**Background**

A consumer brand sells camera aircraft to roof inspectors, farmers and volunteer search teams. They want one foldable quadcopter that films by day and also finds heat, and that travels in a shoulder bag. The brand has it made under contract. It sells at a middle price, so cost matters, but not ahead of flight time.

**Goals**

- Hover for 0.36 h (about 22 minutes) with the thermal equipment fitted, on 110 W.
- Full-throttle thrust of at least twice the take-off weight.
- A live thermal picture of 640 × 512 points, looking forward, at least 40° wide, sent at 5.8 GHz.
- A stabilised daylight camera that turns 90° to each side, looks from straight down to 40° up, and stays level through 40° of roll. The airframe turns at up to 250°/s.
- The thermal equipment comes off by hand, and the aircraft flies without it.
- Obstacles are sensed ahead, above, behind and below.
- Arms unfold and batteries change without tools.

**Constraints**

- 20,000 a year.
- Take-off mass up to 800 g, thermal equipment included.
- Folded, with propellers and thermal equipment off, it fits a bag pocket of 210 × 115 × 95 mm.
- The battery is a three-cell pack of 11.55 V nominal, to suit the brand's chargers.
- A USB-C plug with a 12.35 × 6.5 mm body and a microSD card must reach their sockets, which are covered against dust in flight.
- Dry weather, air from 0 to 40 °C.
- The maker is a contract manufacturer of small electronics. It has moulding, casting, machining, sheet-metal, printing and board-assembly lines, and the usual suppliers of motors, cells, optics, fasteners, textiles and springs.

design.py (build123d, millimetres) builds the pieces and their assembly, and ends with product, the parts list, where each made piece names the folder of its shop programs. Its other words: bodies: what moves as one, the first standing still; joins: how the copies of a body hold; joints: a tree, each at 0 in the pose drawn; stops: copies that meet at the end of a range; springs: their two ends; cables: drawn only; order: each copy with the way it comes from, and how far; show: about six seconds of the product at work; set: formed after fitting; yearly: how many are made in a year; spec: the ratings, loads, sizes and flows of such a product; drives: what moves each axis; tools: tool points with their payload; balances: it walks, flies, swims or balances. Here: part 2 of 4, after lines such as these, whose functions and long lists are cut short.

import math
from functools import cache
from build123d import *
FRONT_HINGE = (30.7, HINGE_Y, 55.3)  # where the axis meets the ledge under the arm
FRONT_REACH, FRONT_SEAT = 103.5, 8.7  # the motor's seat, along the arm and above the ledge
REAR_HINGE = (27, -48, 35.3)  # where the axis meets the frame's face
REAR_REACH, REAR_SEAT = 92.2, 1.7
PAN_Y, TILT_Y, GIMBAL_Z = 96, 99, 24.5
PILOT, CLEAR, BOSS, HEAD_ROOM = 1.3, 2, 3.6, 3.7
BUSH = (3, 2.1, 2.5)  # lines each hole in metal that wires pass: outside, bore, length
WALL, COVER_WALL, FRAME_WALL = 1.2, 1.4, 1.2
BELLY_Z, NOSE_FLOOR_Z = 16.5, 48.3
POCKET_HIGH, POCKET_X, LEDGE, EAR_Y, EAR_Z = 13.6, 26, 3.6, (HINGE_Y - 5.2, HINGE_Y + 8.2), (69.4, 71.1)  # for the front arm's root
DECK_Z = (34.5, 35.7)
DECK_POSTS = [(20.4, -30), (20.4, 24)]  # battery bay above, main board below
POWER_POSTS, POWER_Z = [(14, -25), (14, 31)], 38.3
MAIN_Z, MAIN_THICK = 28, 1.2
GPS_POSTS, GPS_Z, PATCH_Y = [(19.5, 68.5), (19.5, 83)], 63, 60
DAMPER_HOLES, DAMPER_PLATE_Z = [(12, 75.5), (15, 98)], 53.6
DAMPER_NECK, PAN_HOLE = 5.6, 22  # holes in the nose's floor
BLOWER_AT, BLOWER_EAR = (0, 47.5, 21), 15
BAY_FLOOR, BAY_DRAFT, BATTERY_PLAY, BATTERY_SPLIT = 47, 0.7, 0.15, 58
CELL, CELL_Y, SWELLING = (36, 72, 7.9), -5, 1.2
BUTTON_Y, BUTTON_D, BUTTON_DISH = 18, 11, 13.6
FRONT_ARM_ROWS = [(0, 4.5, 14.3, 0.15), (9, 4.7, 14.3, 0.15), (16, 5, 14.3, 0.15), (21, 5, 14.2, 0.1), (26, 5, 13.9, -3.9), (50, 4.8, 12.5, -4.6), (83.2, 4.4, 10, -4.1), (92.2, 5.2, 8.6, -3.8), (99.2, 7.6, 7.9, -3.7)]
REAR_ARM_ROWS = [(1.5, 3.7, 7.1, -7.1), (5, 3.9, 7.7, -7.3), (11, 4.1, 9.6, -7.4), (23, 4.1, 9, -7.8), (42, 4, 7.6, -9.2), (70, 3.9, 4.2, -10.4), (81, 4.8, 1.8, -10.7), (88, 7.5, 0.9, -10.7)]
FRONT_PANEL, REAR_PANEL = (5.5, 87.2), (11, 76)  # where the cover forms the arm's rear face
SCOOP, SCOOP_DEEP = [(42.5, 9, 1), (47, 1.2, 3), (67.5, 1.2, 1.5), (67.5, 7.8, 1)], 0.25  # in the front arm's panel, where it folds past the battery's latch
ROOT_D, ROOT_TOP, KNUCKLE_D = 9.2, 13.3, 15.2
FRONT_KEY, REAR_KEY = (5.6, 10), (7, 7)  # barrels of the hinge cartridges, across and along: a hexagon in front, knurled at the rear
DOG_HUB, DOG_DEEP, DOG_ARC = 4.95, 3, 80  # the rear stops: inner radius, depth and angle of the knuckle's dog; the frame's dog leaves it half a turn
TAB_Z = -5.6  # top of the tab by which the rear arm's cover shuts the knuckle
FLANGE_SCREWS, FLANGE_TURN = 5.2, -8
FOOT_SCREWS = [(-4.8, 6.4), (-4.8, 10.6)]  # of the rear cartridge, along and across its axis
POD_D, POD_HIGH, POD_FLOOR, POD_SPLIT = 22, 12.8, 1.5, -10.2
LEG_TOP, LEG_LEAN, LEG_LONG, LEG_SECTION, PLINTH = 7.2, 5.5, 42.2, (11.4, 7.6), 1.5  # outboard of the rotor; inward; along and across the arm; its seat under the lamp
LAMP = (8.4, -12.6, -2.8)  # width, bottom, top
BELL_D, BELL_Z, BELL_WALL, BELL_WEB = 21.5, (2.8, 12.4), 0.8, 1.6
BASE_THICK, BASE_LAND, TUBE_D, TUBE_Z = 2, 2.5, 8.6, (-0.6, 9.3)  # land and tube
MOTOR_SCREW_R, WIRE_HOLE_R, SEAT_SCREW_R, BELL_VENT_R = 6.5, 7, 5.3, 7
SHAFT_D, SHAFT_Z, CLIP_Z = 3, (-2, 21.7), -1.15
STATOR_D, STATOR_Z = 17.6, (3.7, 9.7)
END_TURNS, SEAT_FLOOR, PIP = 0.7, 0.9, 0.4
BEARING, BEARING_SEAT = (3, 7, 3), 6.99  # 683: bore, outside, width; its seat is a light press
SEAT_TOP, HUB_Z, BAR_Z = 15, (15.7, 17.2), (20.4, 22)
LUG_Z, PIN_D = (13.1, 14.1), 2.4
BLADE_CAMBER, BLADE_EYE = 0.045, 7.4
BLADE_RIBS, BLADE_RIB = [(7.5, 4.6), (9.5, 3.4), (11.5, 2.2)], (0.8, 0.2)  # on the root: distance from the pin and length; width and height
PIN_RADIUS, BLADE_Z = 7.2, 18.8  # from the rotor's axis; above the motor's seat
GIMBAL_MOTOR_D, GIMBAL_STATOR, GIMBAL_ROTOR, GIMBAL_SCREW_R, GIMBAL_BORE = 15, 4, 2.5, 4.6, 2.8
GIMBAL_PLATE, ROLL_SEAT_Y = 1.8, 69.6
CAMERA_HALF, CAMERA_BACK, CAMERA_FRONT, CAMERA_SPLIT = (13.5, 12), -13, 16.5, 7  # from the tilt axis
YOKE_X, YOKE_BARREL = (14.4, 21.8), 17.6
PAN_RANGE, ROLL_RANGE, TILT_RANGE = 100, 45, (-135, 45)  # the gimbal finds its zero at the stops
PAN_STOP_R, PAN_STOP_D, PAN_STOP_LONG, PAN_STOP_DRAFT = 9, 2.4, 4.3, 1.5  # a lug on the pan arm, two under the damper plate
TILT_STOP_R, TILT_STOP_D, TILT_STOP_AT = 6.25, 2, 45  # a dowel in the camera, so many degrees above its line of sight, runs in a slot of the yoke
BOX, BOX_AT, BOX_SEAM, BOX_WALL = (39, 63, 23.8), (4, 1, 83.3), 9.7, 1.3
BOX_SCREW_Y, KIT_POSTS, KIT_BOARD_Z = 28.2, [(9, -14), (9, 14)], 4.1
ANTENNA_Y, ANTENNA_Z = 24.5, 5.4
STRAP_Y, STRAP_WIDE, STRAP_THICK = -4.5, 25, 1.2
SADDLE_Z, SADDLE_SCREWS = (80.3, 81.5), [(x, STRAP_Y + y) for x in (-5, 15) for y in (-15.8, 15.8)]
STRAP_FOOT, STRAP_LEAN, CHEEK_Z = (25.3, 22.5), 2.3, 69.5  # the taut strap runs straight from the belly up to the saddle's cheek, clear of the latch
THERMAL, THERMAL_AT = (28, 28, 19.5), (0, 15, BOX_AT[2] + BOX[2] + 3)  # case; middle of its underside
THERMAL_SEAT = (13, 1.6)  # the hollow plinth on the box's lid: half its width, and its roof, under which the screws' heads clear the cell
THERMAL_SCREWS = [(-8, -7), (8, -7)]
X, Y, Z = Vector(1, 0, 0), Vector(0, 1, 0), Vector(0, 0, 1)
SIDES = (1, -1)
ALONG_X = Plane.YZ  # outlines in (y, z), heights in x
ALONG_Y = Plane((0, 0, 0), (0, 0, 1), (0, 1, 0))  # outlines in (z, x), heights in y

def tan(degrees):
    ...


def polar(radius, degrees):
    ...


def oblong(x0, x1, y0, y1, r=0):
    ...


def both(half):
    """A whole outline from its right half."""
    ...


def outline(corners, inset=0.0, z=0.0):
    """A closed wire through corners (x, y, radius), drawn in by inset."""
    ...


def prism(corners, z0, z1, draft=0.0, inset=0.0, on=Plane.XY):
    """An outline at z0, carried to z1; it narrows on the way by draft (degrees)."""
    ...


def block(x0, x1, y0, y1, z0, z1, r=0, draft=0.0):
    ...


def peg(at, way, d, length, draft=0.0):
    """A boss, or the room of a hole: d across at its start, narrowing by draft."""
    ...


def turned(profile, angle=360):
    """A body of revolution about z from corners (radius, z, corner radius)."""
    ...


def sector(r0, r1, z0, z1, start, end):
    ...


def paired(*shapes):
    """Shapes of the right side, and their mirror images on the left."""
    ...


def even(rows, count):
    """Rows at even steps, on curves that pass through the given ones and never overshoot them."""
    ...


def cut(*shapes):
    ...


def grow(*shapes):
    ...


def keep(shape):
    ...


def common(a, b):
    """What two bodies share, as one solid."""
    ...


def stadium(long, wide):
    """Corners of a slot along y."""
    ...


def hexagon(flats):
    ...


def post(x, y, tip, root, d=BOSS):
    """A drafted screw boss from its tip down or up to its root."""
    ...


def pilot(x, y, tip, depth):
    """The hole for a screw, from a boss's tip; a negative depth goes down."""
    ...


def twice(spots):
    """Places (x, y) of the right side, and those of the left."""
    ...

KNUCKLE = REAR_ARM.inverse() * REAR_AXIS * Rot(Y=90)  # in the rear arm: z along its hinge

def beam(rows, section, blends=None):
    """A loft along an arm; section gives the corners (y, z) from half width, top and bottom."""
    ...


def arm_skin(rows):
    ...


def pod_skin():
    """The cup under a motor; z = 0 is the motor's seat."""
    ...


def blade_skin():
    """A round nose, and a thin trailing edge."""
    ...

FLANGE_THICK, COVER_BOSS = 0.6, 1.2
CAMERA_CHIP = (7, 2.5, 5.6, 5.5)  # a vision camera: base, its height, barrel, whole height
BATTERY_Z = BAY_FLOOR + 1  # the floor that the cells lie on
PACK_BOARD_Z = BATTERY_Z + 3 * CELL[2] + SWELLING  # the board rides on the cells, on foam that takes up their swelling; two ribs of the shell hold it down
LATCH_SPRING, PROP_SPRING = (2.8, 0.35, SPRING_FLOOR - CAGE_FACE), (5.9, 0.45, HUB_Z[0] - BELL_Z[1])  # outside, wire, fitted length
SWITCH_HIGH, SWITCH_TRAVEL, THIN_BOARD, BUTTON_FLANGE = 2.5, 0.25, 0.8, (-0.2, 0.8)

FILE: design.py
BUTTON_Z = PACK_BOARD_Z + THIN_BOARD + SWITCH_HIGH


@cache
def make_battery_button():
    """z = 0 is where its stem rests on the switch; the four charge lamps shine through it."""
    r, top = BUTTON_D / 2, 78.7 - BUTTON_Z
    with BuildPart() as button:
        with BuildSketch(Plane.XZ):
            Polygon((0, 0), (1.1, 0), (1.2, top - 1.25), (r - 1.1, top - 1.25), (r - 1, BUTTON_FLANGE[0]), (r + 0.9, BUTTON_FLANGE[0]), (r + 0.9, BUTTON_FLANGE[1]), (r, BUTTON_FLANGE[1]), (r, top - 0.3), (r - 0.3, top), (r - 1.4, top), (r - 1.7, top - 0.2), (0, top - 0.2), align=None)
        revolve()
    return button.part


# ================================================================ arms: x from the hinge to the rotor, z along the rotor; the rear face is -y
ARMS = {"front": (FRONT_ARM_ROWS, FRONT_PANEL, Pos(FRONT_REACH, 0, FRONT_SEAT)), "rear": (REAR_ARM_ROWS, REAR_PANEL, Pos(REAR_REACH, 0, REAR_SEAT))}
POD_BOTTOM = {"front": (1.8, 2.2), "rear": (2.7, 1.1)}  # wall and floor of the cup; the front one carries the leg
ROOT_SPAR = [(0, -0.3), (14, -0.3), (24, 0.8), (46, 4.4), (46, 9), (0, 9)]  # the front wall thickens toward the root
ACROSS_ARM = Plane.XZ  # outlines in (x, z), heights in -y
MOTOR_SCREWS = [polar(MOTOR_SCREW_R, a) for a in (0, 120, 240)]


def arm_at(which, x):
    """Half width, top and bottom of an arm at x."""
    rows = even(ARMS[which][0], 200)
    _, w, top, low = min(rows, key=lambda r: abs(r[0] - x))
    return w, min(top, ROOT_TOP), low


def panel_span(which):
    """From end to end of the wire channel."""
    start, end = ARMS[which][1]
    return prism([(start - 0.3, -20), (end + 0.3, -20), (end - 0.5, 20), (start + 0.5, 20)], -40, 40, on=ACROSS_ARM)


def arm_room(which, wall=1.0):
    """The wire channel and the room under the motor; wall is a share of the full wall."""
    rows, (start, end), pod = ARMS[which]
    channel = beam([(x + 0.6, w, min(top, ROOT_TOP), low) for x, w, top, low in rows], lambda w, top, low: [
        (0.5 + 1.1 * wall - w, low + 1.15 * wall), (w - 0.45 - wall, low + 1.15 * wall), (w - 1.7 * wall, top - 1.6 * wall), (1.15 * wall - w, top - 1.6 * wall), (1.15 * wall - w, top - 4.4)])
    rim, floor = (wall * size for size in POD_BOTTOM[which])
    cup = turned([(0, -POD_FLOOR * wall), (POD_D / 2 - 1.75 * wall, -POD_FLOOR * wall), (POD_D / 2 - 1.5 * wall, POD_SPLIT - 0.2), (POD_D / 2 - rim, floor - POD_HIGH), (0, floor - POD_HIGH)])
    if which == "front" and wall == 1:
        channel = channel - prism(ROOT_SPAR, -6, 15, -0.6)
    neck = block(end - 1.5 - pod.position.X, -8, -2.2, 2.2, -POD_HIGH + 1.5, -POD_FLOOR - 0.3, 0, 1)
    return common(channel, panel_span(which)).fuse(pod * cup, pod * neck, *([root_slot()] if which == "rear" else []))


def root_slot():
    """Leads the wires out of the rear hinge."""
    return block(0, REAR_PANEL[0] + 1, -2.1, 2.1, TAB_Z, 4.5, 0, 1)


def arm_seam(which):
    """Corners (x, z) of the seam above an arm's underside."""
    _, (start, end), pod = ARMS[which]
    return [*((x, arm_at(which, x)[2] + 2.2) for x in (start, 21, 28, 50)), (end, pod.position.Z + POD_SPLIT), (end + 60, pod.position.Z + POD_SPLIT)]


def cover_panel(which, lift=0.0):
    start, end = ARMS[which][1]
    tops = [(x, arm_at(which, at)[1] - 2.5 + lift, r) for x, at, r in ((end - 0.2, end, 2.5), (50, 50, 0), (27, 27, 0), (start - 1, start + 3, 0))]
    return common(prism([(start - 1, -19), (end + 0.2, -19), *tops], 0.7, 39, on=ACROSS_ARM), panel_span(which))


def cover_zone(which):
    """What belongs to an arm's cover: its underside, and the panel in its rear face."""
    start, seam = ARMS[which][1][0], arm_seam(which)
    underside = prism([(seam[-1][0], -18), (start - 0.26, -18), (start + 0.1 + 0.02 * seam[0][1], seam[0][1]), *seam[1:]], -38, 38, on=ACROSS_ARM)
    return underside.fuse(cover_panel(which), *([block(-0.3, start + 1, -2.4, 2.4, -12, TAB_Z)] if which == "rear" else []))


def lamp_outline(inset=0.0):
    wide, low, top = LAMP
    return oblong(-wide / 2 + inset, wide / 2 - inset, low + inset, top - inset, max(2.2 - inset, 0.4))


LEG_PLACE = Pos(FRONT_REACH + LEG_TOP, 0, FRONT_SEAT - POD_HIGH - PLINTH) * Rot(Y=LEG_LEAN)
LEG_BORE = [(0.5, 8, 4.6), (-7, 6.6, 4.4), (3 - LEG_LONG, 5.9, 3.55)]  # z, length and width: the socket for the spigot, then room for the antenna
ANTENNA_STRIP = 31.5
LAMP_X = 9.1  # the lens's back, from the rotor's axis


def lamp_pockets(which):
    """For the lens, and for the board behind it."""
    wide, low, top = LAMP
    return [ARMS[which][2] * pocket for pocket in (prism([(-wide / 2 - 0.2, low - 0.05), (wide / 2 + 0.2, low - 0.05), (wide / 2 + 0.03, top + 0.03, 2.2), (-wide / 2 - 0.03, top + 0.03, 2.2)], LAMP_X, 14, on=ALONG_X),
                                                   prism([(-3.9, -11.15), (3.9, -11.15), (3.8, -3.3), (-3.8, -3.3)], 7, LAMP_X + 0.1, on=ALONG_X))]


def wire_notch():
    """In the front arm's cover, where the wires leave for the body."""
    return prism([(4, 4.4), (11, 4.4, 1), (11.2, 12), (4, 12)], 1.5, 8, on=ACROSS_ARM)


NECK_END = 7  # of the block between the rear arm and its knuckle


def knuckle_dog():
    """From the top aftward, when the arm is open."""
    r, half = KNUCKLE_D / 2 - 0.1, DOG_ARC / 2
    corners = [polar(4, -half), polar(r, -half), (r / math.cos(math.radians(half)), 0, r - 0.5), polar(r, half), polar(4, half)]
    return Rot(Z=180 + half) * prism(corners, DOG_DEEP + 0.1, 0.15, 2.5)


@cache
def whole_arm(which):
    """An arm and its cover as one hollow body."""
    rows, _, pod = ARMS[which]
    with BuildPart() as arm:
        grow(arm_skin(rows), pod * pod_skin())
        cut(pod * peg((0, 0, 0), Z, POD_D + 0.6, 4))
        if which == "front":
            grow(peg((0, 0, ROOT_TOP), -Z, ROOT_D, ROOT_TOP - 0.15, 0.6), block(0, 7.5, 0, ROOT_D / 2, ROOT_TOP - 0.6, 0.15, 0.4, 0.6))  # root, and the pad that meets the stop
            cut(prism([(-8, -9), (22.5, -9), (3, 9), (-8, 9)], ROOT_TOP, 18))
            long, wide = LEG_SECTION
            grow(pod * block(LEG_TOP - long / 2, LEG_TOP + long / 2, -wide / 2, wide / 2, 1.3 - POD_HIGH, -POD_HIGH - PLINTH, 2.8, 1))
        else:
            grow(KNUCKLE * turned([(0, 0.15), (DOG_HUB - 0.15, 0.15), (DOG_HUB, DOG_DEEP), (KNUCKLE_D / 2 - 0.06, DOG_DEEP), (KNUCKLE_D / 2, 7, 2), (0, 11.4)]))
            grow(KNUCKLE * knuckle_dog(), pod * block(4.5, 10, -3.6, 3.6, -POD_HIGH + 3, -POD_HIGH - 2.6, 2, 8))
            add(Solid.make_loft([outline(oblong(-2, NECK_END, -4.25, 4.25, 1.6), inset, z) for z, inset in ((-6.9, 1.1), (-5.8, 0.15), (0, 0), (5.8, 0.15), (6.9, 1.1))], True))
        cut(arm_room(which))
        cut(*lamp_pockets(which))
    return arm.part


def knuckle_core():
    return KNUCKLE * peg((0, 0, 0), Z, REAR_KEY[0] - 1.6, REAR_KEY[1] + 1.6, 6)


@cache
def moulded_arm(which):
    pod, (flats, long) = ARMS[which][2], FRONT_KEY
    with BuildPart() as arm:
        add(whole_arm(which))
        cut(cover_zone(which))
        cut(pod * peg((0, 0, 1), -Z, TUBE_D + 0.1, 3), pod * peg((-WIRE_HOLE_R + 0.2, 0, 1), -Z, 3, 3), *(pod * peg((x, y, 1), -Z, 2.2, 3) for x, y in MOTOR_SCREWS))
        if which == "front":
            cut(Solid.make_loft([outline(hexagon(flats + play), 0, z) for z, play in ((-1, 0.14), (long - 2.6, -0.04), (long + 0.25, -0.04))], True), peg((0, 0, 0), Z, 2.8, 15), peg((0, 0, 0.15), Z, flats + 1.3, 0.5, 45))
        else:
            cut(knuckle_core())
    return arm.part


BARREL_BORE = (REAR_KEY[0], REAR_KEY[1] + 0.9, REAR_KEY[0] + 0.8)  # reamed in line after moulding: diameter, depth, countersink


@cache
def arm_body(which):
    d, depth, mouth = BARREL_BORE
    with BuildPart() as arm:
        add(moulded_arm(which))
        if which == "rear":
            cut(KNUCKLE * turned([(0, 0), (mouth / 2 + 0.15, 0), (d / 2, (mouth - d) / 2 + 0.15), (d / 2, depth), (0, depth + 0.3 * d)]))
    return arm.part


def leg_bore(rows, inset=0.0):
    return Rot(Z=90) * Solid.make_loft([outline(stadium(long, wide), inset, z) for z, long, wide in rows], True)


SPIGOT_BORE = peg((LEG_PLACE * Pos(-0.5, 0, -4)).position + 8.5 * Z, -Z, 2.6, 13, 1)  # for the antenna's lead


def scoop_face():
    """On the front arm's panel; z points out of it."""
    corners = []
    for x, z, _ in (SCOOP[1], SCOOP[2], SCOOP[0]):
        w, top, low = arm_at("front", x)
        corners.append(Vector(x, 0.5 * (top - 1.3 - z) / (top - 1.3 - low) - w, z))
    a, b, c = corners
    return Plane(a, b - a, (b - a).cross(c - a)).location * Pos(-a.X, -a.Z)


@cache
def arm_cover(which):
    with BuildPart() as cover:
        add(common(whole_arm(which), cover_zone(which)))
        if which == "front":
            add(LEG_PLACE * leg_bore(LEG_BORE[:2], 0.02))
            cut(wire_notch(), SPIGOT_BORE, scoop_face() * prism(SCOOP, 0.1, -SCOOP_DEEP, 65, -0.2))
    return cover.part


def make_right_front_arm():
    return arm_body("front")


def make_right_rear_arm():
    return arm_body("rear")


def make_right_front_arm_cover():
    return arm_cover("front")


def make_right_rear_arm_cover():
    return arm_cover("rear")


def other_hand(piece):
    with BuildPart() as twin:
        add(piece.mirror(Plane.XZ))
    return twin.part


def make_left_front_arm():
    return other_hand(arm_body("front"))


def make_left_rear_arm():
    return other_hand(arm_body("rear"))


def make_left_front_arm_cover():
    return other_hand(arm_cover("front"))


def make_left_rear_arm_cover():
    return other_hand(arm_cover("rear"))


@cache
def make_leg():
    """Hangs from z = 0; hollow for an antenna."""
    long, wide = LEG_SECTION
    with BuildPart() as leg:
        add(block(-long / 2, long / 2, -wide / 2, wide / 2, 1, -LEG_LONG, 2.8, 0.9))
        fillet(leg.faces().sort_by(Axis.Z)[0].edges(), 1.4)
        cut(Rot(Y=-LEG_LEAN) * block(-9, 9, -9, 9, 0, 3))
        cut(leg_bore(LEG_BORE))
    return leg.part


@cache
def make_lamp_lens():
    """Built round the rotor's axis, looking along x."""
    wide, low, top = LAMP
    with BuildPart() as lens:
        add(prism(lamp_outline(), LAMP_X, 12.2, 1.5, on=ALONG_X))
        add(prism(lamp_outline(1.5), 12.2, 13.2, 20, on=ALONG_X))
        cut(prism(lamp_outline(1.2), LAMP_X, 11, 2, on=ALONG_X))
    return lens.part


# ================================================================ motors and propellers: z = 0 is the motor's seat
LEAD, MOTOR_TAP, SEAT_TAP, VENT_D = 0.3, 2, 1.6, 3  # lead-in chamfers; M2 and M1.6; vents and wire hole
# Turned outlines (radius, z), each from an end face on
BASE_TOP = [(TUBE_D / 2 - LEAD, TUBE_Z[1]), (TUBE_D / 2, TUBE_Z[1] - LEAD), (TUBE_D / 2, STATOR_Z[0]), (TUBE_D / 2 + 0.5, STATOR_Z[0]), (TUBE_D / 2 + 0.5, BASE_LAND),
            (BELL_D / 2 - 1.4, BASE_LAND), (BELL_D / 2 - 1.4, BASE_THICK), (BELL_D / 2, BASE_THICK), (BELL_D / 2, 0.6)]
BASE_UNDER = [(TUBE_D / 2 - 0.2, TUBE_Z[0]), (TUBE_D / 2, TUBE_Z[0] + 0.2), (TUBE_D / 2, 0), (BELL_D / 2 - 0.8, 0), (BELL_D / 2 - 0.8, 0.6)]
BASE_SEATS = [[(BEARING[1] / 2 + 0.2, z), (BEARING_SEAT / 2, z + way * LEAD), (BEARING_SEAT / 2, z + way * BEARING[2]), (BEARING[1] / 2 - 0.5, z + way * BEARING[2])] for z, way in zip(TUBE_Z, SIDES)]
WEB_Z, BELL_HUB = BELL_Z[1] - BELL_WEB, (4.8, 14.4)  # the hub's diameter and top
SPRING_FOOT = (PROP_SPRING[0] - 2 * PROP_SPRING[1] + 0.08, BELL_Z[1] + 0.6)  # diameter and top; the propeller spring's end coil grips it, and so stays on the motor
BELL_TOP = [(BELL_HUB[0] / 2 - LEAD, BELL_HUB[1]), (BELL_HUB[0] / 2, BELL_HUB[1] - LEAD), (BELL_HUB[0] / 2, SPRING_FOOT[1] + LEAD), (SPRING_FOOT[0] / 2, SPRING_FOOT[1]), (SPRING_FOOT[0] / 2, BELL_Z[1]),
            (BELL_D / 2 - LEAD, BELL_Z[1]), (BELL_D / 2, BELL_Z[1] - LEAD)]
BELL_INSIDE = [(BELL_D / 2 - BELL_WALL + 0.2, BELL_Z[0]), (BELL_D / 2 - BELL_WALL, BELL_Z[0] + LEAD), (BELL_D / 2 - BELL_WALL, WEB_Z), (SHAFT_D / 2, WEB_Z)]
BELL_VENTS = [polar(BELL_VENT_R, a) for a in (50, 90, 130, 230, 270, 310)]
SEAT_SCREWS = twice([(SEAT_SCREW_R, 0)])


@cache
def make_motor_base():
    with BuildPart() as base:
        with BuildSketch(Plane.XZ):
            Polygon(*BASE_TOP, *BASE_UNDER[::-1], *BASE_SEATS[0], *BASE_SEATS[1][::-1], align=None)
        revolve()
        with BuildSketch(Plane.XY.offset(-1)):
            with Locations(*MOTOR_SCREWS):
                Circle(MOTOR_TAP / 2)
            with Locations((-WIRE_HOLE_R, 0)):
                Circle(VENT_D / 2)
        extrude(amount=4, mode=Mode.SUBTRACT)
    return base.part


@cache
def make_motor_bell():
    with BuildPart() as bell:
        with BuildSketch(Plane.XZ):
            Polygon(*BELL_TOP, (BELL_D / 2, BELL_Z[0]), *BELL_INSIDE, (SHAFT_D / 2, BELL_HUB[1]), align=None)
        revolve()
        with BuildSketch(Plane.XY.offset(WEB_Z)):
            with Locations(*BELL_VENTS):
                Circle(VENT_D / 2)
            with Locations(*SEAT_SCREWS):
                Circle(SEAT_TAP / 2)
        extrude(amount=BELL_WEB, mode=Mode.SUBTRACT)
    return bell.part


CLIP = (1.9, 4.5, 0.5)  # DIN 6799: groove, outside, thickness
SHAFT_PRESS, COLLAR_D = 0.03, 4.2  # the shaft is so much thicker where the bell sits; its collar bears on the upper bearing


@cache
def make_motor_shaft():
    low, top = SHAFT_Z
    r, seat = SHAFT_D / 2, (SHAFT_D + SHAFT_PRESS) / 2
    with BuildPart() as shaft:
        with BuildSketch(Plane.XZ):
            Polygon((0, low), (r - LEAD, low), (r, low + LEAD), (r, CLIP_Z), (CLIP[0] / 2, CLIP_Z), (CLIP[0] / 2, TUBE_Z[0]), (r, TUBE_Z[0]), (r, TUBE_Z[1]), (COLLAR_D / 2, TUBE_Z[1]), (COLLAR_D / 2, WEB_Z),
                    (seat, WEB_Z), (seat, BELL_HUB[1]), (r, BELL_HUB[1] + 0.1), (r, top - LEAD), (r - LEAD, top), (0, top), align=None)
        revolve()
    return shaft.part


LUG_HALF, LOCK_TURN = 14, 36  # degrees: half a lug's width; from the entry to the lock
KEY_R, KEY_ARC, BAULK_ARC = (5.4, 6.5), 16, 12  # a key trails each lug and a baulk stands beyond each entry, so that the other hand's propeller can't go in


@cache
def make_anticlockwise_seat():
    """The motor drives each lug by the stop behind it; the spring holds it up under the hook, behind a pip."""
    low, r = BELL_Z[1], BELL_D / 2 - 0.3
    with BuildPart() as seat:
        with BuildSketch(Plane.XY.offset(low)):
            Circle(r)
            Circle(r - 1, mode=Mode.SUBTRACT)
        extrude(amount=SEAT_TOP - low)
        with BuildSketch(Plane.XY.offset(low)):
            Rectangle(2 * r - 1.2, 4.6)
            Circle(4.2)
            Circle(PROP_SPRING[0] / 2 + 0.15, mode=Mode.SUBTRACT)
            with PolarLocations(SEAT_SCREW_R, 2):
                Circle(0.9, mode=Mode.SUBTRACT)
        extrude(amount=SEAT_FLOOR)
        for lug in (90, 270):
            grow(sector(7.6, r - 0.5, LUG_Z[1], SEAT_TOP, lug - LUG_HALF - 2, lug + LUG_HALF + 5), sector(7.6, r - 0.5, low, SEAT_TOP, lug - LUG_HALF - 10, lug - LUG_HALF - 0.3))
            add(sector(7.6, r - 0.5, LUG_Z[1] - PIP, LUG_Z[1], lug + LUG_HALF + 0.5, lug + LUG_HALF + 5))
            add(sector(KEY_R[0] - 0.2, r - 0.5, low, SEAT_TOP, lug + LOCK_TURN + LUG_HALF + 2, lug + LOCK_TURN + LUG_HALF + 2 + BAULK_ARC))
    return seat.part


def make_clockwise_seat():
    return other_hand(make_anticlockwise_seat())


PIN_HEAD = (3.8, 0.6)
PIN_TAIL, RIVET_HEAD = 1.8, (2.8, 0.5)  # a shoulder rivet: its tail passes through the bar and is upset flush with it


@cache
def make_anticlockwise_propeller_hub():
    low, top = HUB_Z
    with BuildPart() as hub:
        with BuildSketch(Plane.XY.offset(low)):
            SlotCenterToCenter(2 * PIN_RADIUS, 7.6)
        extrude(amount=top - low)
        add(prism([(9.2, 0, 0), (2, 7.1, 1), (-2, 7.1, 1), (-9.2, 0, 0), (-2, -7.1, 1), (2, -7.1, 1)], low, low + 0.9))
        add(peg((0, 0, top), Z, 5.3, BAR_Z[0] - top, 1))
        for lug in (90, 270):
            grow(sector(6, 7.2, LUG_Z[0], low + 0.3, lug - LUG_HALF, lug + LUG_HALF), sector(7, 9.2, *LUG_Z, lug - LUG_HALF, lug + LUG_HALF))
            add(sector(*KEY_R, LUG_Z[0], low + 0.3, lug - LUG_HALF - KEY_ARC, lug))
        with BuildSketch(Plane.XY.offset(low)):
            Circle(SHAFT_D / 2 + 0.05)
            with PolarLocations(PIN_RADIUS, 2):
                Circle(PIN_D / 2 + 0.025)
        extrude(amount=8, mode=Mode.SUBTRACT)
        with BuildSketch(Plane.XY.offset(low)):
            with PolarLocations(PIN_RADIUS, 2):
                Circle(PIN_HEAD[0] / 2 + 0.1)
        extrude(amount=PIN_HEAD[1], mode=Mode.SUBTRACT)
    return hub.part


def make_clockwise_propeller_hub():
    return other_hand(make_anticlockwise_propeller_hub())


@cache
def make_hub_bar():
    low, top = BAR_Z
    with BuildPart() as bar:
        with BuildSketch(Plane.XY.offset(low)):
            SlotCenterToCenter(2 * PIN_RADIUS, 7.4)
        extrude(amount=top - low)
        fillet(bar.faces().sort_by(Axis.Z)[-1].edges(), 0.6)
        with BuildSketch(Plane.XY.offset(top)):
            Circle(3)
        extrude(amount=0.4)
        with BuildSketch(Plane.XY.offset(low)):
            Circle(SHAFT_D / 2 + 0.3)
            with PolarLocations(PIN_RADIUS, 2):
                Circle(PIN_TAIL / 2 + 0.05)
        extrude(amount=3, mode=Mode.SUBTRACT)
        with BuildSketch(Plane.XY.offset(top)):
            with PolarLocations(PIN_RADIUS, 2):
                Circle(RIVET_HEAD[0] / 2 + 0.1)
        extrude(amount=-RIVET_HEAD[1], mode=Mode.SUBTRACT)
    return bar.part


PIN_SHOULDER, PIN_LONG = (z - HUB_Z[0] - PIN_HEAD[1] for z in (BAR_Z[0], BAR_Z[1] - RIVET_HEAD[1]))
PIN_SHANK = [(0, -PIN_HEAD[1]), (PIN_HEAD[0] / 2 - 0.2, -PIN_HEAD[1]), (PIN_HEAD[0] / 2, 0.2 - PIN_HEAD[1]), (PIN_HEAD[0] / 2, 0), (PIN_D / 2, 0), (PIN_D / 2, PIN_SHOULDER), (PIN_TAIL / 2, PIN_SHOULDER)]


@cache
def make_blade_pin():
    d, high = RIVET_HEAD
    with BuildPart() as pin:
        with BuildSketch(Plane.XZ):
            Polygon(*PIN_SHANK, (PIN_TAIL / 2, PIN_LONG), (d / 2, PIN_LONG), (d / 2, PIN_LONG + high), (0, PIN_LONG + high), align=None)
        revolve()
        fillet(pin.faces().sort_by(Axis.Z)[-1].edges(), 0.3)
    return pin.part


BLADE_WASHER = (5, 2.6, 0.3)  # a wave washer, 0.5 high when free: outside, bore, and the height at which it presses with 1.5 N
EYE_Z = (HUB_Z[1] + 0.1 - BLADE_Z, BAR_Z[0] - BLADE_Z)  # the washer presses the eye up against the bar


@cache
def make_anticlockwise_blade():
    """Its pin stands on the origin; it reaches along x, and +y leads."""
    wide, high = BLADE_RIB
    with BuildPart() as blade:
        with BuildSketch(Plane.XY.offset(EYE_Z[0])):
            Circle(BLADE_EYE / 2)
        extrude(amount=EYE_Z[1] - EYE_Z[0])
        add(blade_skin())
        grow(*(common(Pos(r, -0.6, 0) * prism(stadium(long, wide), 0.4, 4), Pos(0, 0, high) * blade_skin()) for r, long in BLADE_RIBS))
        cut(peg((0, 0, -3), Z, PIN_D + 0.1, 6), peg((0, 0, HUB_Z[1] - BLADE_Z), Z, BLADE_WASHER[0] + 0.3, BLADE_WASHER[2]))
    return blade.part


def make_clockwise_blade():
    return other_hand(make_anticlockwise_blade())


# ================================================================ gimbal
GIMBAL_MOTOR = GIMBAL_STATOR + GIMBAL_ROTOR
PAN_ARM_Z, YOKE_Y = DAMPER_PLATE_Z - GIMBAL_MOTOR, ROLL_SEAT_Y + GIMBAL_MOTOR
TILT = Pos(0, TILT_Y, GIMBAL_Z)
SPIGOT_D, SMALL_CLEAR = 4.6, 1.9


PAN_STOP_MEET = PAN_STOP_D - GIMBAL_MOTOR * tan(PAN_STOP_DRAFT)  # from lug to lug when they touch
PAN_STOPS = twice([polar(PAN_STOP_R, PAN_RANGE - 90 + 2 * math.degrees(math.asin(PAN_STOP_MEET / 2 / PAN_STOP_R)))])
STATOR_LEAD = (0, PAN_Y - 5)


@cache
def make_damper_plate():
    (x0, y0), (x1, y1) = DAMPER_HOLES
    with BuildPart() as plate:
        add(prism(both([(x0, y0 - 2), (x0 + 1, y0 + 3), (9, 86, 5), (x1, y1 - 2), (x1, y1 + 3.6), (6, PAN_Y + 8, 4)]), DAMPER_PLATE_Z, DAMPER_PLATE_Z + 1.2))
        with BuildSketch(Plane.XY.offset(DAMPER_PLATE_Z)):
            with Locations(*twice(DAMPER_HOLES)):
                Circle(DAMPER_NECK / 2 + 1.4)
        extrude(amount=1.2)
        with BuildSketch(Plane.XY.offset(DAMPER_PLATE_Z)):
            with Locations(*twice(DAMPER_HOLES)):
                Circle(DAMPER_NECK / 2)
            with Locations((0, PAN_Y)):
                Circle(1.8)
            with Locations(*twice([(GIMBAL_SCREW_R, PAN_Y)]), STATOR_LEAD):
                Circle(SMALL_CLEAR / 2)
            with Locations((0, 82)):
                SlotOverall(9, 5)
        extrude(amount=2, mode=Mode.SUBTRACT)
        grow(*(peg((x, PAN_Y + y, DAMPER_PLATE_Z), -Z, PAN_STOP_D, PAN_STOP_LONG, PAN_STOP_DRAFT) for x, y in PAN_STOPS))
    return plate.part


DAMPER_GAP = DAMPER_PLATE_Z - NOSE_FLOOR_Z - FRAME_WALL
DAMPER_BULB, DAMPER_WALL, DAMPER_HEAD = 7.8, 0.55, (7, 0.6)  # 30 Shore A gives 1.2 N/mm: the gimbal hangs at about 40 Hz, and the rotors hover at 105 to 130


@cache
def make_damper():
    """A thin-walled hollow bulb with a neck and a head at each end, pulled through the holes."""
    h, neck, bore = DAMPER_GAP / 2, DAMPER_NECK / 2, DAMPER_NECK / 2 - DAMPER_WALL
    head, top = DAMPER_HEAD[0] / 2, h + FRAME_WALL + DAMPER_HEAD[1]
    with BuildPart() as damper:
        with BuildSketch(Plane.XZ):
            with BuildLine():
                for end in SIDES:
                    Polyline(*((r, end * z) for r, z in ((neck + 0.3, h), (neck, h), (neck, h + FRAME_WALL), (head, h + FRAME_WALL), (head, top), (bore, top), (bore, h - 0.25))))
                ThreePointArc((neck + 0.3, h), (DAMPER_BULB / 2, 0), (neck + 0.3, -h))
                ThreePointArc((bore, h - 0.25), (DAMPER_BULB / 2 - DAMPER_WALL, 0), (bore, 0.25 - h))
            make_face()
        revolve()
    return damper.part


@cache
def cast_pan_arm():
    top, low, rear = PAN_ARM_Z, PAN_ARM_Z - GIMBAL_PLATE, ROLL_SEAT_Y - GIMBAL_PLATE
    with BuildPart() as arm:
        add(prism(both([(5.5, rear), (5.5, PAN_Y - 12, 8), (7.5, PAN_Y - 5, 8), (7.5, PAN_Y + 7.5, 7)]), low, top))
        add(prism([(z, x, r) for x, z, r in both([(8, GIMBAL_Z - 8, 7.5), (8, GIMBAL_Z + 6, 8), (5.5, GIMBAL_Z + 13, 8), (5.5, low, 0)])], rear, ROLL_SEAT_Y, on=ALONG_Y))
        fillet(arm.edges().filter_by(Axis.X).filter_by(lambda e: abs(e.center().Y - ROLL_SEAT_Y) + abs(e.center().Z - low) < 0.01), 1.5)
        add(peg((0, PAN_Y - PAN_STOP_R, top), Z, PAN_STOP_D, PAN_STOP_LONG, PAN_STOP_DRAFT))
        cut(peg((0, PAN_Y, low - 1), Z, SPIGOT_D + 0.1, 4), peg((0, rear - 1, GIMBAL_Z), Y, BUSH[0], 4))
    return arm.part

PAN_ARM_HOLES = [(Vector(side * GIMBAL_SCREW_R, y, z), direction) for y, z, direction in ((PAN_Y, PAN_ARM_Z, -Z), (ROLL_SEAT_Y, GIMBAL_Z, -Y)) for side in SIDES]


@cache
def make_pan_arm():
    with BuildPart() as arm:
        add(cast_pan_arm())
        cut(*(peg(at, direction, SMALL_CLEAR, GIMBAL_PLATE) for at, direction in PAN_ARM_HOLES))
    return arm.part


YOKE_HALF = 6  # half the height of its back
YOKE_BACK = YOKE_Y - TILT_Y
YOKE_HOLE = YOKE_BACK + 4.9  # for the loom


def yoke_side(x0, x1, inset=0.0, draft=0.0):
    """One arm of the yoke, seen from the side: a bar that widens into a barrel about the tilt axis."""
    r = YOKE_BARREL / 2
    return prism([(YOKE_BACK, -YOKE_HALF, 0.8), (-11, -YOKE_HALF - 0.6, 6), (-4, -r, r - 1), (r, -r, r - 0.2), (r, r, r - 0.2), (-4, r, r - 1), (-11, YOKE_HALF + 0.6, 6), (YOKE_BACK, YOKE_HALF, 0.8)], x0, x1, draft, inset, ALONG_X)


YOKE_SEAT = CAMERA_HALF[0] + GIMBAL_ROTOR


def yoke_gap():
    """Between the yoke's arms."""
    return prism(both([(YOKE_X[0] - 0.35, YOKE_BACK + GIMBAL_PLATE, 1.5), (YOKE_X[0] + 0.7, 12, 0)]), -12, 12)


def yoke_pockets():
    """Wire channel and barrel of the right arm."""
    outer = YOKE_X[1]
    return [prism(oblong(YOKE_BACK + 1.6, -5, -YOKE_HALF + 1.5, YOKE_HALF - 1.5, 1), outer, YOKE_SEAT, 3, on=ALONG_X), peg((outer, 0, 0), -X, GIMBAL_MOTOR_D + 0.3, outer - YOKE_SEAT, 1.2)]


def tilt_slot():
    """Through the left wall; its ends are the tilt's stops."""
    play = 0.2
    short, half = math.degrees(play / TILT_STOP_R), TILT_STOP_D / 2 + play
    start, end = TILT_STOP_AT + TILT_RANGE[0] + short, TILT_STOP_AT + TILT_RANGE[1] - short
    with BuildPart() as slot:
        add(sector(TILT_STOP_R - half, TILT_STOP_R + half, -YOKE_SEAT, -YOKE_X[0], start, end))
        grow(*(peg((*polar(TILT_STOP_R, angle), -YOKE_SEAT), Z, 2 * half, YOKE_SEAT - YOKE_X[0]) for angle in (start, end)))
    return ALONG_X.location * slot.part


@cache
def cast_yoke():
    """Built round the point where the tilt axis crosses the roll axis. The tilt motor is built into its right barrel, the idle bearing into its left."""
    inner, outer = YOKE_X
    with BuildPart() as yoke:
        grow(*paired(yoke_side(inner - 2, outer)), prism(oblong(-YOKE_HALF, YOKE_HALF, -inner, inner), YOKE_BACK, YOKE_BACK + GIMBAL_PLATE, on=ALONG_Y))
        cut(yoke_gap(), *paired(*yoke_pockets()))
        add(peg((-YOKE_SEAT, 0, 0), -X, 10, 2.6, 3))
        cut(peg((10, 0, 0), X, GIMBAL_MOTOR_D - 1.4, 8), peg((-20, 0, 0), X, BEARING[1] - 0.4, 10, 3), tilt_slot())
        cut(peg((0, YOKE_BACK - 1, 0), Y, SPIGOT_D + 0.1, 4), *paired(peg((12, YOKE_HOLE, 0), X, BUSH[0], 6)))
    return yoke.part


@cache
def make_yoke():
    with BuildPart() as yoke:
        add(cast_yoke())
        cut(peg((-10, 0, 0), -X, BEARING_SEAT, 10), *paired(peg((GIMBAL_SCREW_R, YOKE_BACK - 1, 0), Y, SMALL_CLEAR, 4)))
    return yoke.part


@cache
def make_tilt_cover():
    outer = YOKE_X[1]
    with BuildPart() as cover:
        add(yoke_side(outer, outer + 1, 0.1, 20))
        add(peg((outer, 0, 0), -X, GIMBAL_MOTOR_D + 0.15, 0.9))
        cut(peg((outer, 0, 0), -X, GIMBAL_MOTOR_D - 2, 1), block(outer - 1, outer, -9, -5, -2, 2))
    return cover.part


def camera_loft(rows, inset=0.0):
    """Sections (y, drawn in at the sides, at top and bottom, corner radius) of the camera's housing."""
    x, z = CAMERA_HALF
    return ALONG_Y.location * Solid.make_loft([outline(oblong(high - z, z - high, side - x, x - side, r), inset, y) for y, side, high, r in rows], True)


CAMERA_WALL, PIN_FIT = 1.3, 0.02  # the dowels' holes are reamed so much under size
TILT_STOP = polar(TILT_STOP_R, TILT_STOP_AT)
CAMERA_ROWS = [(CAMERA_BACK, 2.6, 4.6, 4), (CAMERA_BACK + 2, 1.1, 2, 4.5), (-7, 0.35, 0.5, 4.5), (CAMERA_SPLIT, 0, 0, 4.5)]
HOOD_ROWS = [(CAMERA_SPLIT, 0, 0, 4.5), (14, 0.4, 0.6, 4.5), (CAMERA_FRONT, 1.8, 2.2, 4)]


def camera_room(wall):
    return camera_loft([(CAMERA_BACK + wall, 2.8, 4.6, 4), (CAMERA_BACK + 2.6, 1.5, 2.8, 4.5), (-7, 0.9, 1.4, 4.5), (CAMERA_SPLIT + 1, -0.05, 0.45, 4.5)], wall)


@cache
def cast_camera_housing():
    x, z = CAMERA_HALF
    with BuildPart() as housing:
        grow(camera_loft(CAMERA_ROWS), *paired(peg((x, 0, 0), -X, 13, 0.8)))
        cut(camera_room(CAMERA_WALL))
        cut(*(prism(oblong(a - 0.55, a + 0.55, z - 0.6, z + 1), -4, 14, -1, on=Plane.XZ) for a in (2.9 * k for k in range(-3, 4))))
        cut(peg((10, 0, 0), X, SPIGOT_D + 0.1, 5))
    return housing.part


@cache
def make_camera_housing():
    with BuildPart() as housing:
        add(cast_camera_housing())
        cut(peg((-10, 0, 0), -X, BEARING[0] - PIN_FIT, 5), peg((-10, *TILT_STOP), -X, TILT_STOP_D - PIN_FIT, 5))
    return housing.part


WINDOW = (17, 11, 0.7)


@cache
def make_camera_hood():
    wide, high, thick = WINDOW
    with BuildPart() as hood:
        add(camera_loft(HOOD_ROWS))
        add(prism(oblong(-7.4, 7.4, -10.4, 10.4, 3.5), CAMERA_FRONT, CAMERA_FRONT + 1.4, 10, on=ALONG_Y))
        cut(camera_loft([(CAMERA_SPLIT - 1, -0.05, -0.05, 4.5), (13.3, 0.5, 0.7, 4.5), (CAMERA_FRONT - 1.15, 1.8, 2.2, 4)], CAMERA_WALL))
        cut(prism(oblong(-high / 2, high / 2, -wide / 2, wide / 2, 2), CAMERA_FRONT + 0.5, 19, inset=-0.1, on=ALONG_Y), prism(oblong(-high / 2, high / 2, -wide / 2, wide / 2, 2), 14, 18, inset=1, on=ALONG_Y))
    return hood.part


# ================================================================ thermal kit; the box is built round the middle of its underside
USB_Z, KIT_THICK = KIT_BOARD_Z + 1 + 1.6, 1
LEAD_HOLE = (-10, -28.2)  # in the lid, behind the cell, for the thermal camera's lead


def box_shape(z0, z1, inset=0.0):
    """The box from its seam down or up."""
    wide, long, _ = BOX
    return prism(oblong(-wide / 2, wide / 2, -long / 2, long / 2, 2), z0, z1, 0.8, inset)


def switch_notch():
    """In the right wall."""
    return block(17, 21, -2.2, 2.2, KIT_BOARD_Z + KIT_THICK - 0.3, BOX_SEAM + 1, 0, -1)


def box_ports():
    """For two SMA bulkheads and a USB-C socket."""
    return [*(peg((-17, side * ANTENNA_Y, ANTENNA_Z), -X, 6.5, 4) for side in SIDES), prism(oblong(-4.7, 4.7, USB_Z - 1.85, USB_Z + 1.85, 1.8), -21, -17, on=ALONG_X)]


@cache
def make_box_base():
    x, y, _ = BOX_AT
    with BuildPart() as base:
        add(box_shape(BOX_SEAM, 0))
        fillet(base.faces().sort_by(Axis.Z)[0].edges(), 0.8)
        cut(box_shape(BOX_SEAM, BOX_WALL, BOX_WALL))
        grow(*(post(0, side * BOX_SCREW_Y, BOX_SEAM, 1, 5.6) & box_shape(BOX_SEAM, 0, 0.5) for side in SIDES), *(post(a, b, KIT_BOARD_Z, 1) for a, b in KIT_POSTS))
        cut(*(peg((0, side * BOX_SCREW_Y, BOX_SEAM - 1.2), -Z, HEAD_ROOM - 0.1, 9, -0.6) for side in SIDES), *(pilot(a, b, KIT_BOARD_Z, -KIT_BOARD_Z - 1) for a, b in KIT_POSTS))
        cut(*(peg((0, side * BOX_SCREW_Y, 7), Z, CLEAR, 4) for side in SIDES), *(peg((a - x, b - y, -1), Z, CLEAR, 3) for a, b in SADDLE_SCREWS))
        cut(*box_ports(), switch_notch())
    return base.part


@cache
def make_box_lid():
    """Carries the thermal camera on a hollow plinth; its screws go in from inside, before the cell."""
    high, (half, roof) = BOX[2], THERMAL_SEAT
    x, y, seat = (a - b for a, b in zip(THERMAL_AT, BOX_AT))
    with BuildPart() as lid:
        add(box_shape(BOX_SEAM, high))
        fillet(lid.faces().sort_by(Axis.Z)[-1].edges(), 0.9)
        cut(box_shape(BOX_SEAM, high - BOX_WALL, BOX_WALL))
        add(block(x - half, x + half, y - half, y + half, high - 0.5, seat, 2, 1))
        cut(block(x - half + 1.4, x + half - 1.4, y - half + 1.4, y + half - 1.4, high - BOX_WALL - 0.5, seat - roof, 1, 1))
        cut(*(peg((x + a, y + b, seat - roof - 1), Z, 2.3, 4) for a, b in THERMAL_SCREWS), peg((*LEAD_HOLE, high - 3), Z, 2.4, 5))
        grow(*(peg((0, side * BOX_SCREW_Y, BOX_SEAM), Z, BOSS, high - BOX_SEAM - 1, -0.5) for side in SIDES), *(block(-0.45, 0.45, side * (BOX_SCREW_Y + 1), side * (BOX[1] / 2 - 0.8), BOX_SEAM + 0.5, high - 1, 0, -0.5) for side in SIDES))
        cut(*(pilot(0, side * BOX_SCREW_Y, BOX_SEAM, 5) for side in SIDES))
    return lid.part


SADDLE_HALF = (20.6, 18.3)


def strap_x(z):
    """The strap's inner face on the flank."""
    return STRAP_FOOT[0] + (z - STRAP_FOOT[1]) * tan(STRAP_LEAN)


CHEEK = [(strap_x(CHEEK_Z), CHEEK_Z), (25.3, 75.6), (SADDLE_HALF[0], SADDLE_Z[1])]  # its outside, from below
CHEEK_INSIDE = [(19.9, SADDLE_Z[0]), (24, 75.1), (24.45, CHEEK_Z)]


@cache
def make_saddle():
    """Lies on the battery under the strap, and carries the box on two rails. Its cheeks bear on the flanks and hold the strap off the latches."""
    (x, y), (low, top) = SADDLE_HALF, SADDLE_Z
    with BuildPart() as saddle:
        add(block(-x, x, STRAP_Y - y, STRAP_Y + y, low, top, 3))
        section = prism([(z, a) for a, z in (*CHEEK, (CHEEK_INSIDE[0][0], top), *CHEEK_INSIDE)], -40, 40, on=ALONG_Y)
        grow(*paired(common(section, block(0, 40, STRAP_Y - STRAP_WIDE / 2, STRAP_Y + STRAP_WIDE / 2, CHEEK_Z - 1, top + 1, 0, 1))))
        grow(*(block(-8, 17.5, STRAP_Y + side * 15.8 - 0.6, STRAP_Y + side * 15.8 + 0.6, top, BOX_AT[2], 0.5, 1) for side in SIDES), *(post(a, b, tip, root, BOSS + 0.4) for a, b in SADDLE_SCREWS for tip, root in ((BOX_AT[2], top), (low - 0.8, low))))
        cut(*(pilot(a, b, BOX_AT[2], -5) for a, b in SADDLE_SCREWS))
    return saddle.part


PAD_THICK, PAD_CORNER = 2, 2
SADDLE_PAD, SENSOR_PAD, BOARD_PAD = (36, 26, PAD_THICK), (14, 14, PAD_THICK), (28, 36, SWELLING)


def pad(wide, long, thick):
    with BuildPart() as foam:
        with BuildSketch():
            RectangleRounded(wide, long, PAD_CORNER)
        extrude(amount=thick)
    return foam.part


def make_saddle_pad():
    return pad(*SADDLE_PAD)


def make_sensor_pad():
    return pad(*SENSOR_PAD)


def make_board_pad():
    return pad(*BOARD_PAD)


# ================================================================ boards, bare: outline (x0, x1, y0, y1), thickness, holes
BOARD_HOLE, BOARD_CORNER = 2, 1.5
BOARDS = {"power": ((-17.5, 17.5, -29, 42), 1.2, twice(POWER_POSTS)), "main": ((-23.3, 23.3, -39.5, 32), MAIN_THICK, twice(DECK_POSTS)), "satellite": ((-23, 23, 46.5, 86.5), 1, twice(GPS_POSTS)),
          "pack": ((-15, 15, -8, 40), THIN_BOARD, []), "lamp": ((-3.7, 3.7, -3.8, 3.8), THIN_BOARD, []), "kit": ((-17.6, 16.4, -19.5, 19.5), KIT_THICK, KIT_POSTS)}
PATCH_FEED, SATELLITE_PLUG, USB_X, KIT_SWITCH_X = 1.5, (-10, 52), -19.2, 14.1  # places of pads and plugs
DRIVE_Y, PHASE_X, PHASE_PITCH, LAMP_PITCH, LAMP_PADS = (17, -11), 15.6, 4.2, 1.8, 7.8
POWER_PLUGS = {"link": (-3.9, -25.4), "supply": (7.8, -24.9)}
MAIN_PLUGS = {"link": (-3.9, -31.8), "supply": (7.8, -32.6), "gimbal": (0, 29), "satellite": (-0.4, 7.4), "inertial": (8.8, 7.4), "blower": (6.2, 11.6), "height": (-1.2, 11.6),
              "right forward": (3.6, 24.6), "left forward": (-3.6, 24.6), "right upward": (6.2, 20.2), "left upward": (-1.2, 20.2), "upper rear": (-7.6, -36), "lower rear": (-0.2, -36),
              "rear downward": (6.2, 15.9), "front downward": (-1.2, 15.9), "antennas": twice([(11.6, 24.6)])}
KIT_PLUGS = {"cell": (-4, 16.4), "camera": (-9.4, -16.4), "antennas": [(-14.4, 15.6), (-14.4, -11.6)]}
PACK_ENDS, PACK_TAPS = 11.3, (-9, 26)


def bare_board(name):
    (x0, x1, y0, y1), thick, holes = BOARDS[name]
    with BuildPart() as board:
        with BuildSketch():
            with Locations(((x0 + x1) / 2, (y0 + y1) / 2)):
                RectangleRounded(x1 - x0, y1 - y0, BOARD_CORNER)
            if holes:
                with Locations(*holes):
                    Circle(BOARD_HOLE / 2, mode=Mode.SUBTRACT)
        extrude(amount=thick)
    return board.part


def make_power_board():
    return bare_board("power")


def make_main_board():
    return bare_board("main")


def make_satellite_board():
    return bare_board("satellite")


def make_pack_board():
    return bare_board("pack")


def make_lamp_board():
    return bare_board("lamp")


def make_kit_board():
    return bare_board("kit")


# ================================================================ bought parts
def pan_screw(d, long, head, high, point):
    with BuildPart() as screw:
        with BuildSketch(Plane.XZ):
            with BuildLine():
                Polyline((0.3 * head, high), (0, high), (0, -long), (point[0] / 2, -long), (d / 2, point[1] - long), (d / 2, 0), (head / 2, 0), (head / 2, 0.45 * high))
                RadiusArc((head / 2, 0.45 * high), (0.3 * head, high), -0.8 * high)
            make_face()
        revolve()
        with BuildSketch(Plane.XY.offset(high)):
            Rectangle(0.55 * head, 0.14 * head)
            Rectangle(0.14 * head, 0.55 * head)
        extrude(amount=-0.6 * high, mode=Mode.SUBTRACT)
    return screw.part


def tapping_screw(long):
    return pan_screw(1.7, long, 3.2, 1.4, (0.3, 1.36))


def machine_screw(d, long):
    return pan_screw(d, long, 2 * d, 0.8 * d, (0.75 * d, 0.12 * d))


def ring(outer, inner, high, low=0.0):
    with BuildPart() as part:
        with BuildSketch(Plane.XY.offset(low)):
            Circle(outer / 2)
            if inner:
                Circle(inner / 2, mode=Mode.SUBTRACT)
        extrude(amount=high)
    return part.part


def slab(wide, long, high, r=0.3):
    with BuildPart() as part:
        with BuildSketch():
            RectangleRounded(wide, long, r)
        extrude(amount=high)
    return part.part


def make_inner_ring():
    with BuildPart() as part:
        add(ring(4.3, BEARING[0], BEARING[2]))
        chamfer(part.edges().filter_by(GeomType.CIRCLE), 0.12)
    return part.part


def make_outer_ring():
    with BuildPart() as part:
        add(ring(BEARING[1], 5.7, BEARING[2]))
        chamfer(part.edges().filter_by(GeomType.CIRCLE), 0.12)
        add(ring(6, 4.36, BEARING[2] - 0.6, 0.3))
    return part.part


def make_shaft_clip():
    groove, outside, thick = CLIP
    with BuildPart() as clip:
        with BuildSketch():
            Circle(outside / 2)
            Circle(groove / 2, mode=Mode.SUBTRACT)
            with Locations((outside / 2, 0)):
                Rectangle(outside, 1.6, mode=Mode.SUBTRACT)
        extrude(amount=thick)
    return clip.part


def make_stator():
    """Twelve wound teeth."""
    low, top = STATOR_Z
    with BuildPart() as stator:
        with BuildSketch(Plane.XY.offset(low)):
            Circle(STATOR_D / 2)
            Circle(STATOR_D / 2 - 0.7, mode=Mode.SUBTRACT)
            with PolarLocations(STATOR_D / 2, 12, 15):
                Rectangle(2, 1, mode=Mode.SUBTRACT)
            Circle(5.4)
            with PolarLocations(6.7, 12):
                Rectangle(3.4, 1.3)
            Circle(TUBE_D / 2 + 0.02, mode=Mode.SUBTRACT)
        extrude(amount=top - low)
        with BuildSketch(Plane.XY.offset(low - END_TURNS)):
            with PolarLocations(6.7, 12):
                RectangleRounded(2.4, 2.6, 0.4)
        extrude(amount=top - low + 2 * END_TURNS)
    return stator.part


def make_magnet_ring():
    """Fourteen poles on a carrier."""
    outer = BELL_D - 2 * BELL_WALL - 0.06
    with BuildPart() as magnets:
        add(ring(outer, STATOR_D + 0.4, WEB_Z - STATOR_Z[0] + 0.2, STATOR_Z[0] - 0.4))
        with BuildSketch(Plane.XY.offset(STATOR_Z[0] - 0.4)):
            with PolarLocations(STATOR_D / 2 + 0.2, 14):
                Rectangle(1.4, 0.7)
        extrude(amount=6.8, mode=Mode.SUBTRACT)
    return magnets.part


FOOT_THICK, COVER_THREAD = 1.5, (-FLANGE_THICK, 2)


def make_front_hinge_pin():
    """The cartridge's fixed part: flange, collar and pin. z = 0 is the flange's seat under the ledge."""
    with BuildPart() as pin:
        with BuildSketch():
            SlotOverall(15.4, 6.4, rotation=90)
            with Locations((0, FLANGE_SCREWS), (0, -FLANGE_SCREWS)):
                Circle(CLEAR / 2, mode=Mode.SUBTRACT)
        extrude(amount=-FLANGE_THICK)
        grow(peg((0, 0, -FLANGE_THICK), Z, 6.8, LEDGE + FLANGE_THICK + 0.15), peg((0, 0, 0), Z, 2.7, LEDGE + EAR_Z[1] - 0.1 - FRONT_HINGE[2]))
        cut(peg((0, 0, COVER_THREAD[0]), Z, 1.6, COVER_THREAD[1] - COVER_THREAD[0]))
    return pin.part


def make_front_hinge_barrel():
    flats, long = FRONT_KEY
    with BuildPart() as barrel:
        add(prism(hexagon(flats), 0.25, long + 0.25))
        keep(turned([(1.375, 0), (flats * 0.6, 0), (flats * 0.6, long - 0.4), (flats * 0.6 - 0.65, long + 0.25), (1.375, long + 0.25)]))
    return barrel.part


def make_rear_hinge_barrel():
    d, long = REAR_KEY
    with BuildPart() as barrel:
        add(ring(d + 0.08, 4.25, long, 0.25))
        chamfer(barrel.edges().filter_by(GeomType.CIRCLE).group_by(SortBy.RADIUS)[-1], 0.3)
        with BuildSketch():
            with PolarLocations(d / 2, 16):
                Rectangle(0.5, 0.4)
        extrude(amount=long + 1, mode=Mode.SUBTRACT)
    return barrel.part


LINER, PIN_ENDS = (3.5, 3.1, 0.4), (-7.4, REAR_KEY[1] + 0.25)  # outside, bore, and how far it stands out of each end of the rear hinge's pin


def make_hinge_liner():
    """Keeps the wires off the pin's steel rims."""
    (outer, bore, proud), (low, top) = LINER, PIN_ENDS
    with BuildPart() as liner:
        add(turned([(bore / 2, low - proud), (outer / 2 + 0.02, low - proud), (outer / 2 + 0.02, top), (2.1, top), (2.1, top + proud), (bore / 2, top + proud, proud - 0.05)]))
    return liner.part


def make_blade_washer():
    return ring(*BLADE_WASHER)


def make_right_rear_hinge_pin():
    """The cartridge's fixed part, hollow for the wires; x along the hinge. Its foot is screwed to the deck."""
    z = DECK_Z[1] - REAR_HINGE[2]
    with BuildPart() as pin:
        grow(peg((PIN_ENDS[0], 0, 0), X, 7.6, 0.15 - PIN_ENDS[0]), peg((0, 0, 0), X, 4.2, PIN_ENDS[1]), block(PIN_ENDS[0], -2.3, 2, FOOT_SCREWS[1][1] + 2.2, z, z + FOOT_THICK, 1))
        cut(peg((-9, 0, 0), X, LINER[0], 20), *(peg((x, y, 0), Z, CLEAR, 3) for x, y in FOOT_SCREWS))
    return pin.part


def make_left_rear_hinge_pin():
    return other_hand(make_right_rear_hinge_pin())


def make_gimbal_stator():
    with BuildPart() as stator:
        add(ring(GIMBAL_MOTOR_D, 4.05, GIMBAL_STATOR))
        cut(*paired(peg((GIMBAL_SCREW_R, 0, 0), Z, 1.6, 3.4)))
    return stator.part


def make_gimbal_rotor():
    with BuildPart() as rotor:
        add(turned([(GIMBAL_BORE / 2, 0.2), (2, 0.2), (2, GIMBAL_STATOR + 0.05), (6.5, GIMBAL_STATOR + 0.05), (6.5, GIMBAL_MOTOR), (SPIGOT_D / 2, GIMBAL_MOTOR), (SPIGOT_D / 2, GIMBAL_MOTOR + 1.2), (GIMBAL_BORE / 2, GIMBAL_MOTOR + 1.2)]))
        cut(*paired(peg((GIMBAL_SCREW_R, 0, GIMBAL_STATOR), Z, 1.6, 3)))
    return rotor.part


def make_daylight_camera():
    """Heat spreader, sensor board and lens; along y, in the housing."""
    with BuildPart() as camera:
        grow(prism(oblong(-4.5, 4.5, -7, 7, 1), CAMERA_BACK + CAMERA_WALL, -6, on=ALONG_Y), prism(oblong(-9, 9, -9.2, 9.2, 2), -6, 3, on=ALONG_Y), peg((0, 3, 0), Y, 15, 9), peg((0, 12, 0), Y, 12, 3.2))
        cut(peg((0, 15.2, 0), -Y, 9, 0.6, 40))
    return camera.part


def make_vision_camera():
    base, thick, barrel, high = CAMERA_CHIP
    with BuildPart() as camera:
        add(slab(base, base, thick))
        add(ring(barrel, 0, high))
        cut(peg((0, 0, high), -Z, barrel - 1.2, 0.5, 50))
    return camera.part


def make_ranger():
    """Infrared height sensor and landing lamp."""
    with BuildPart() as ranger:
        add(slab(12, 7.5, 2.5))
        add(Rot(Z=90) * prism(stadium(12, 6), 2.5, CAMERA_CHIP[3]))
        cut(*(peg((3.6 * k, 0, CAMERA_CHIP[3]), -Z, 2.8, 0.4) for k in (-1, 0, 1)))
    return ranger.part


def make_blower():
    """Takes air in from above and blows it aft."""
    with BuildPart() as blower:
        add(prism([(-12.5, -12.5, 0.5), (12.5, -12.5, 0.5), (12.5, 12.5, 9), (-12.5, 12.5, 11)], 0, 7))
        add(block(-BLOWER_EAR - 2.4, BLOWER_EAR + 2.4, -2.4, 2.4, 1, 2.5, 2.3))
        cut(peg((0, 0, 0.8), Z, 17, 7), block(-11.5, 11.5, -13, -4, 0.8, 6.2), *paired(peg((BLOWER_EAR, 0, 0), Z, CLEAR, 4)))
        add(peg((0, 0, 0), Z, 8, 6))
        with BuildSketch(Plane.XY.offset(1.2)):
            with PolarLocations(5.8, 13):
                Rectangle(4.6, 0.4, rotation=20)
        extrude(amount=4.4)
    return blower.part


def make_patch_antenna():
    with BuildPart() as patch:
        add(slab(25, 25, 4, 3))
        grow(block(-10, 10, -10, 10, 4, 4.1, 0.5), peg((0, PATCH_FEED, 4), Z, 3, 0.8, 30))
    return patch.part


PLUG_FLOOR = POWER_Z + BOARDS["power"][1]
PLUG_BLADES = [3.6 * k - 5.4 for k in range(4)]


def make_battery_plug():
    with BuildPart() as plug:
        add(slab(18, 6, BAY_FLOOR - PLUG_FLOOR - 0.1))
        grow(*(block(x - 0.3, x + 0.3, -1.8, 1.8, 0, BATTERY_Z - PLUG_FLOOR + 5.5) for x in PLUG_BLADES))
    return plug.part


def make_battery_socket():
    with BuildPart() as socket:
        add(slab(19, 7, 7))
        cut(*(block(x - 0.3, x + 0.3, -1.9, 1.9, 0, 6) for x in PLUG_BLADES))
    return socket.part


CLIP_LOOP, CLIP_STRIP = (3.8, 2), 0.4  # the middle of the loop, outboard of the screw and above the board


def make_wire_clip():
    """A cushioned P-clip."""
    x, z = CLIP_LOOP
    with BuildPart() as clip:
        grow(block(-1.9, x, -1.5, 1.5, 0, CLIP_STRIP), peg((x, -1.5, z), Y, 2 * z - 0.02, 3))
        cut(peg((x, -2, z), Y, 2 * (z - CLIP_STRIP) - 0.04, 4), peg((0, 0, -1), Z, CLEAR, 2))
    return clip.part


def make_usb_socket():
    """USB-C, its mouth at x = 0, looking along -x."""
    with BuildPart() as socket:
        add(prism(oblong(-4.47, 4.47, 0, 3.2, 1.25), 0, 7.4, on=ALONG_X))
        cut(prism(oblong(-4.17, 4.17, 0.3, 2.9, 1), 0, 6.2, on=ALONG_X))
        add(block(1.3, 7, -3.3, 3.3, 1.25, 1.95))
    return socket.part


PLUNGER = (2.6, 1.8, 1.2)


def make_tact_switch():
    wide, long, high = PLUNGER
    with BuildPart() as switch:
        add(slab(4.2, 3.2, 1.9))
        cut(Pos(0, 0, SWITCH_HIGH - high - SWITCH_TRAVEL) * slab(wide + 0.1, long + 0.1, high))
    return switch.part


def make_slide_switch():
    with BuildPart() as switch:
        grow(slab(2.7, 6.7, 1.4), block(1, 5.6, -1.4, -0.1, 0.2, 1.3, 0.2))
    return switch.part


def make_stub_antenna():
    """On a 1/4-36 SMA bulkhead; z = 0 is the box's wall."""
    with BuildPart() as antenna:
        add(turned([(0, -3.8), (3.175, -3.8), (3.175, 0), (4, 0), (4, 1.8, 0.4), (3, 1.8), (3, 3), (3.4, 3), (3.3, 18.5, 0.6), (2.6, 18.5), (2.5, 29.5, 0.9), (0, 29.5)]))
    return antenna.part


def make_antenna_nut():
    with BuildPart() as nut:
        with BuildSketch():
            RegularPolygon(4, 6, major_radius=False)
            Circle(3.175, mode=Mode.SUBTRACT)
        extrude(amount=1.8)
    return nut.part
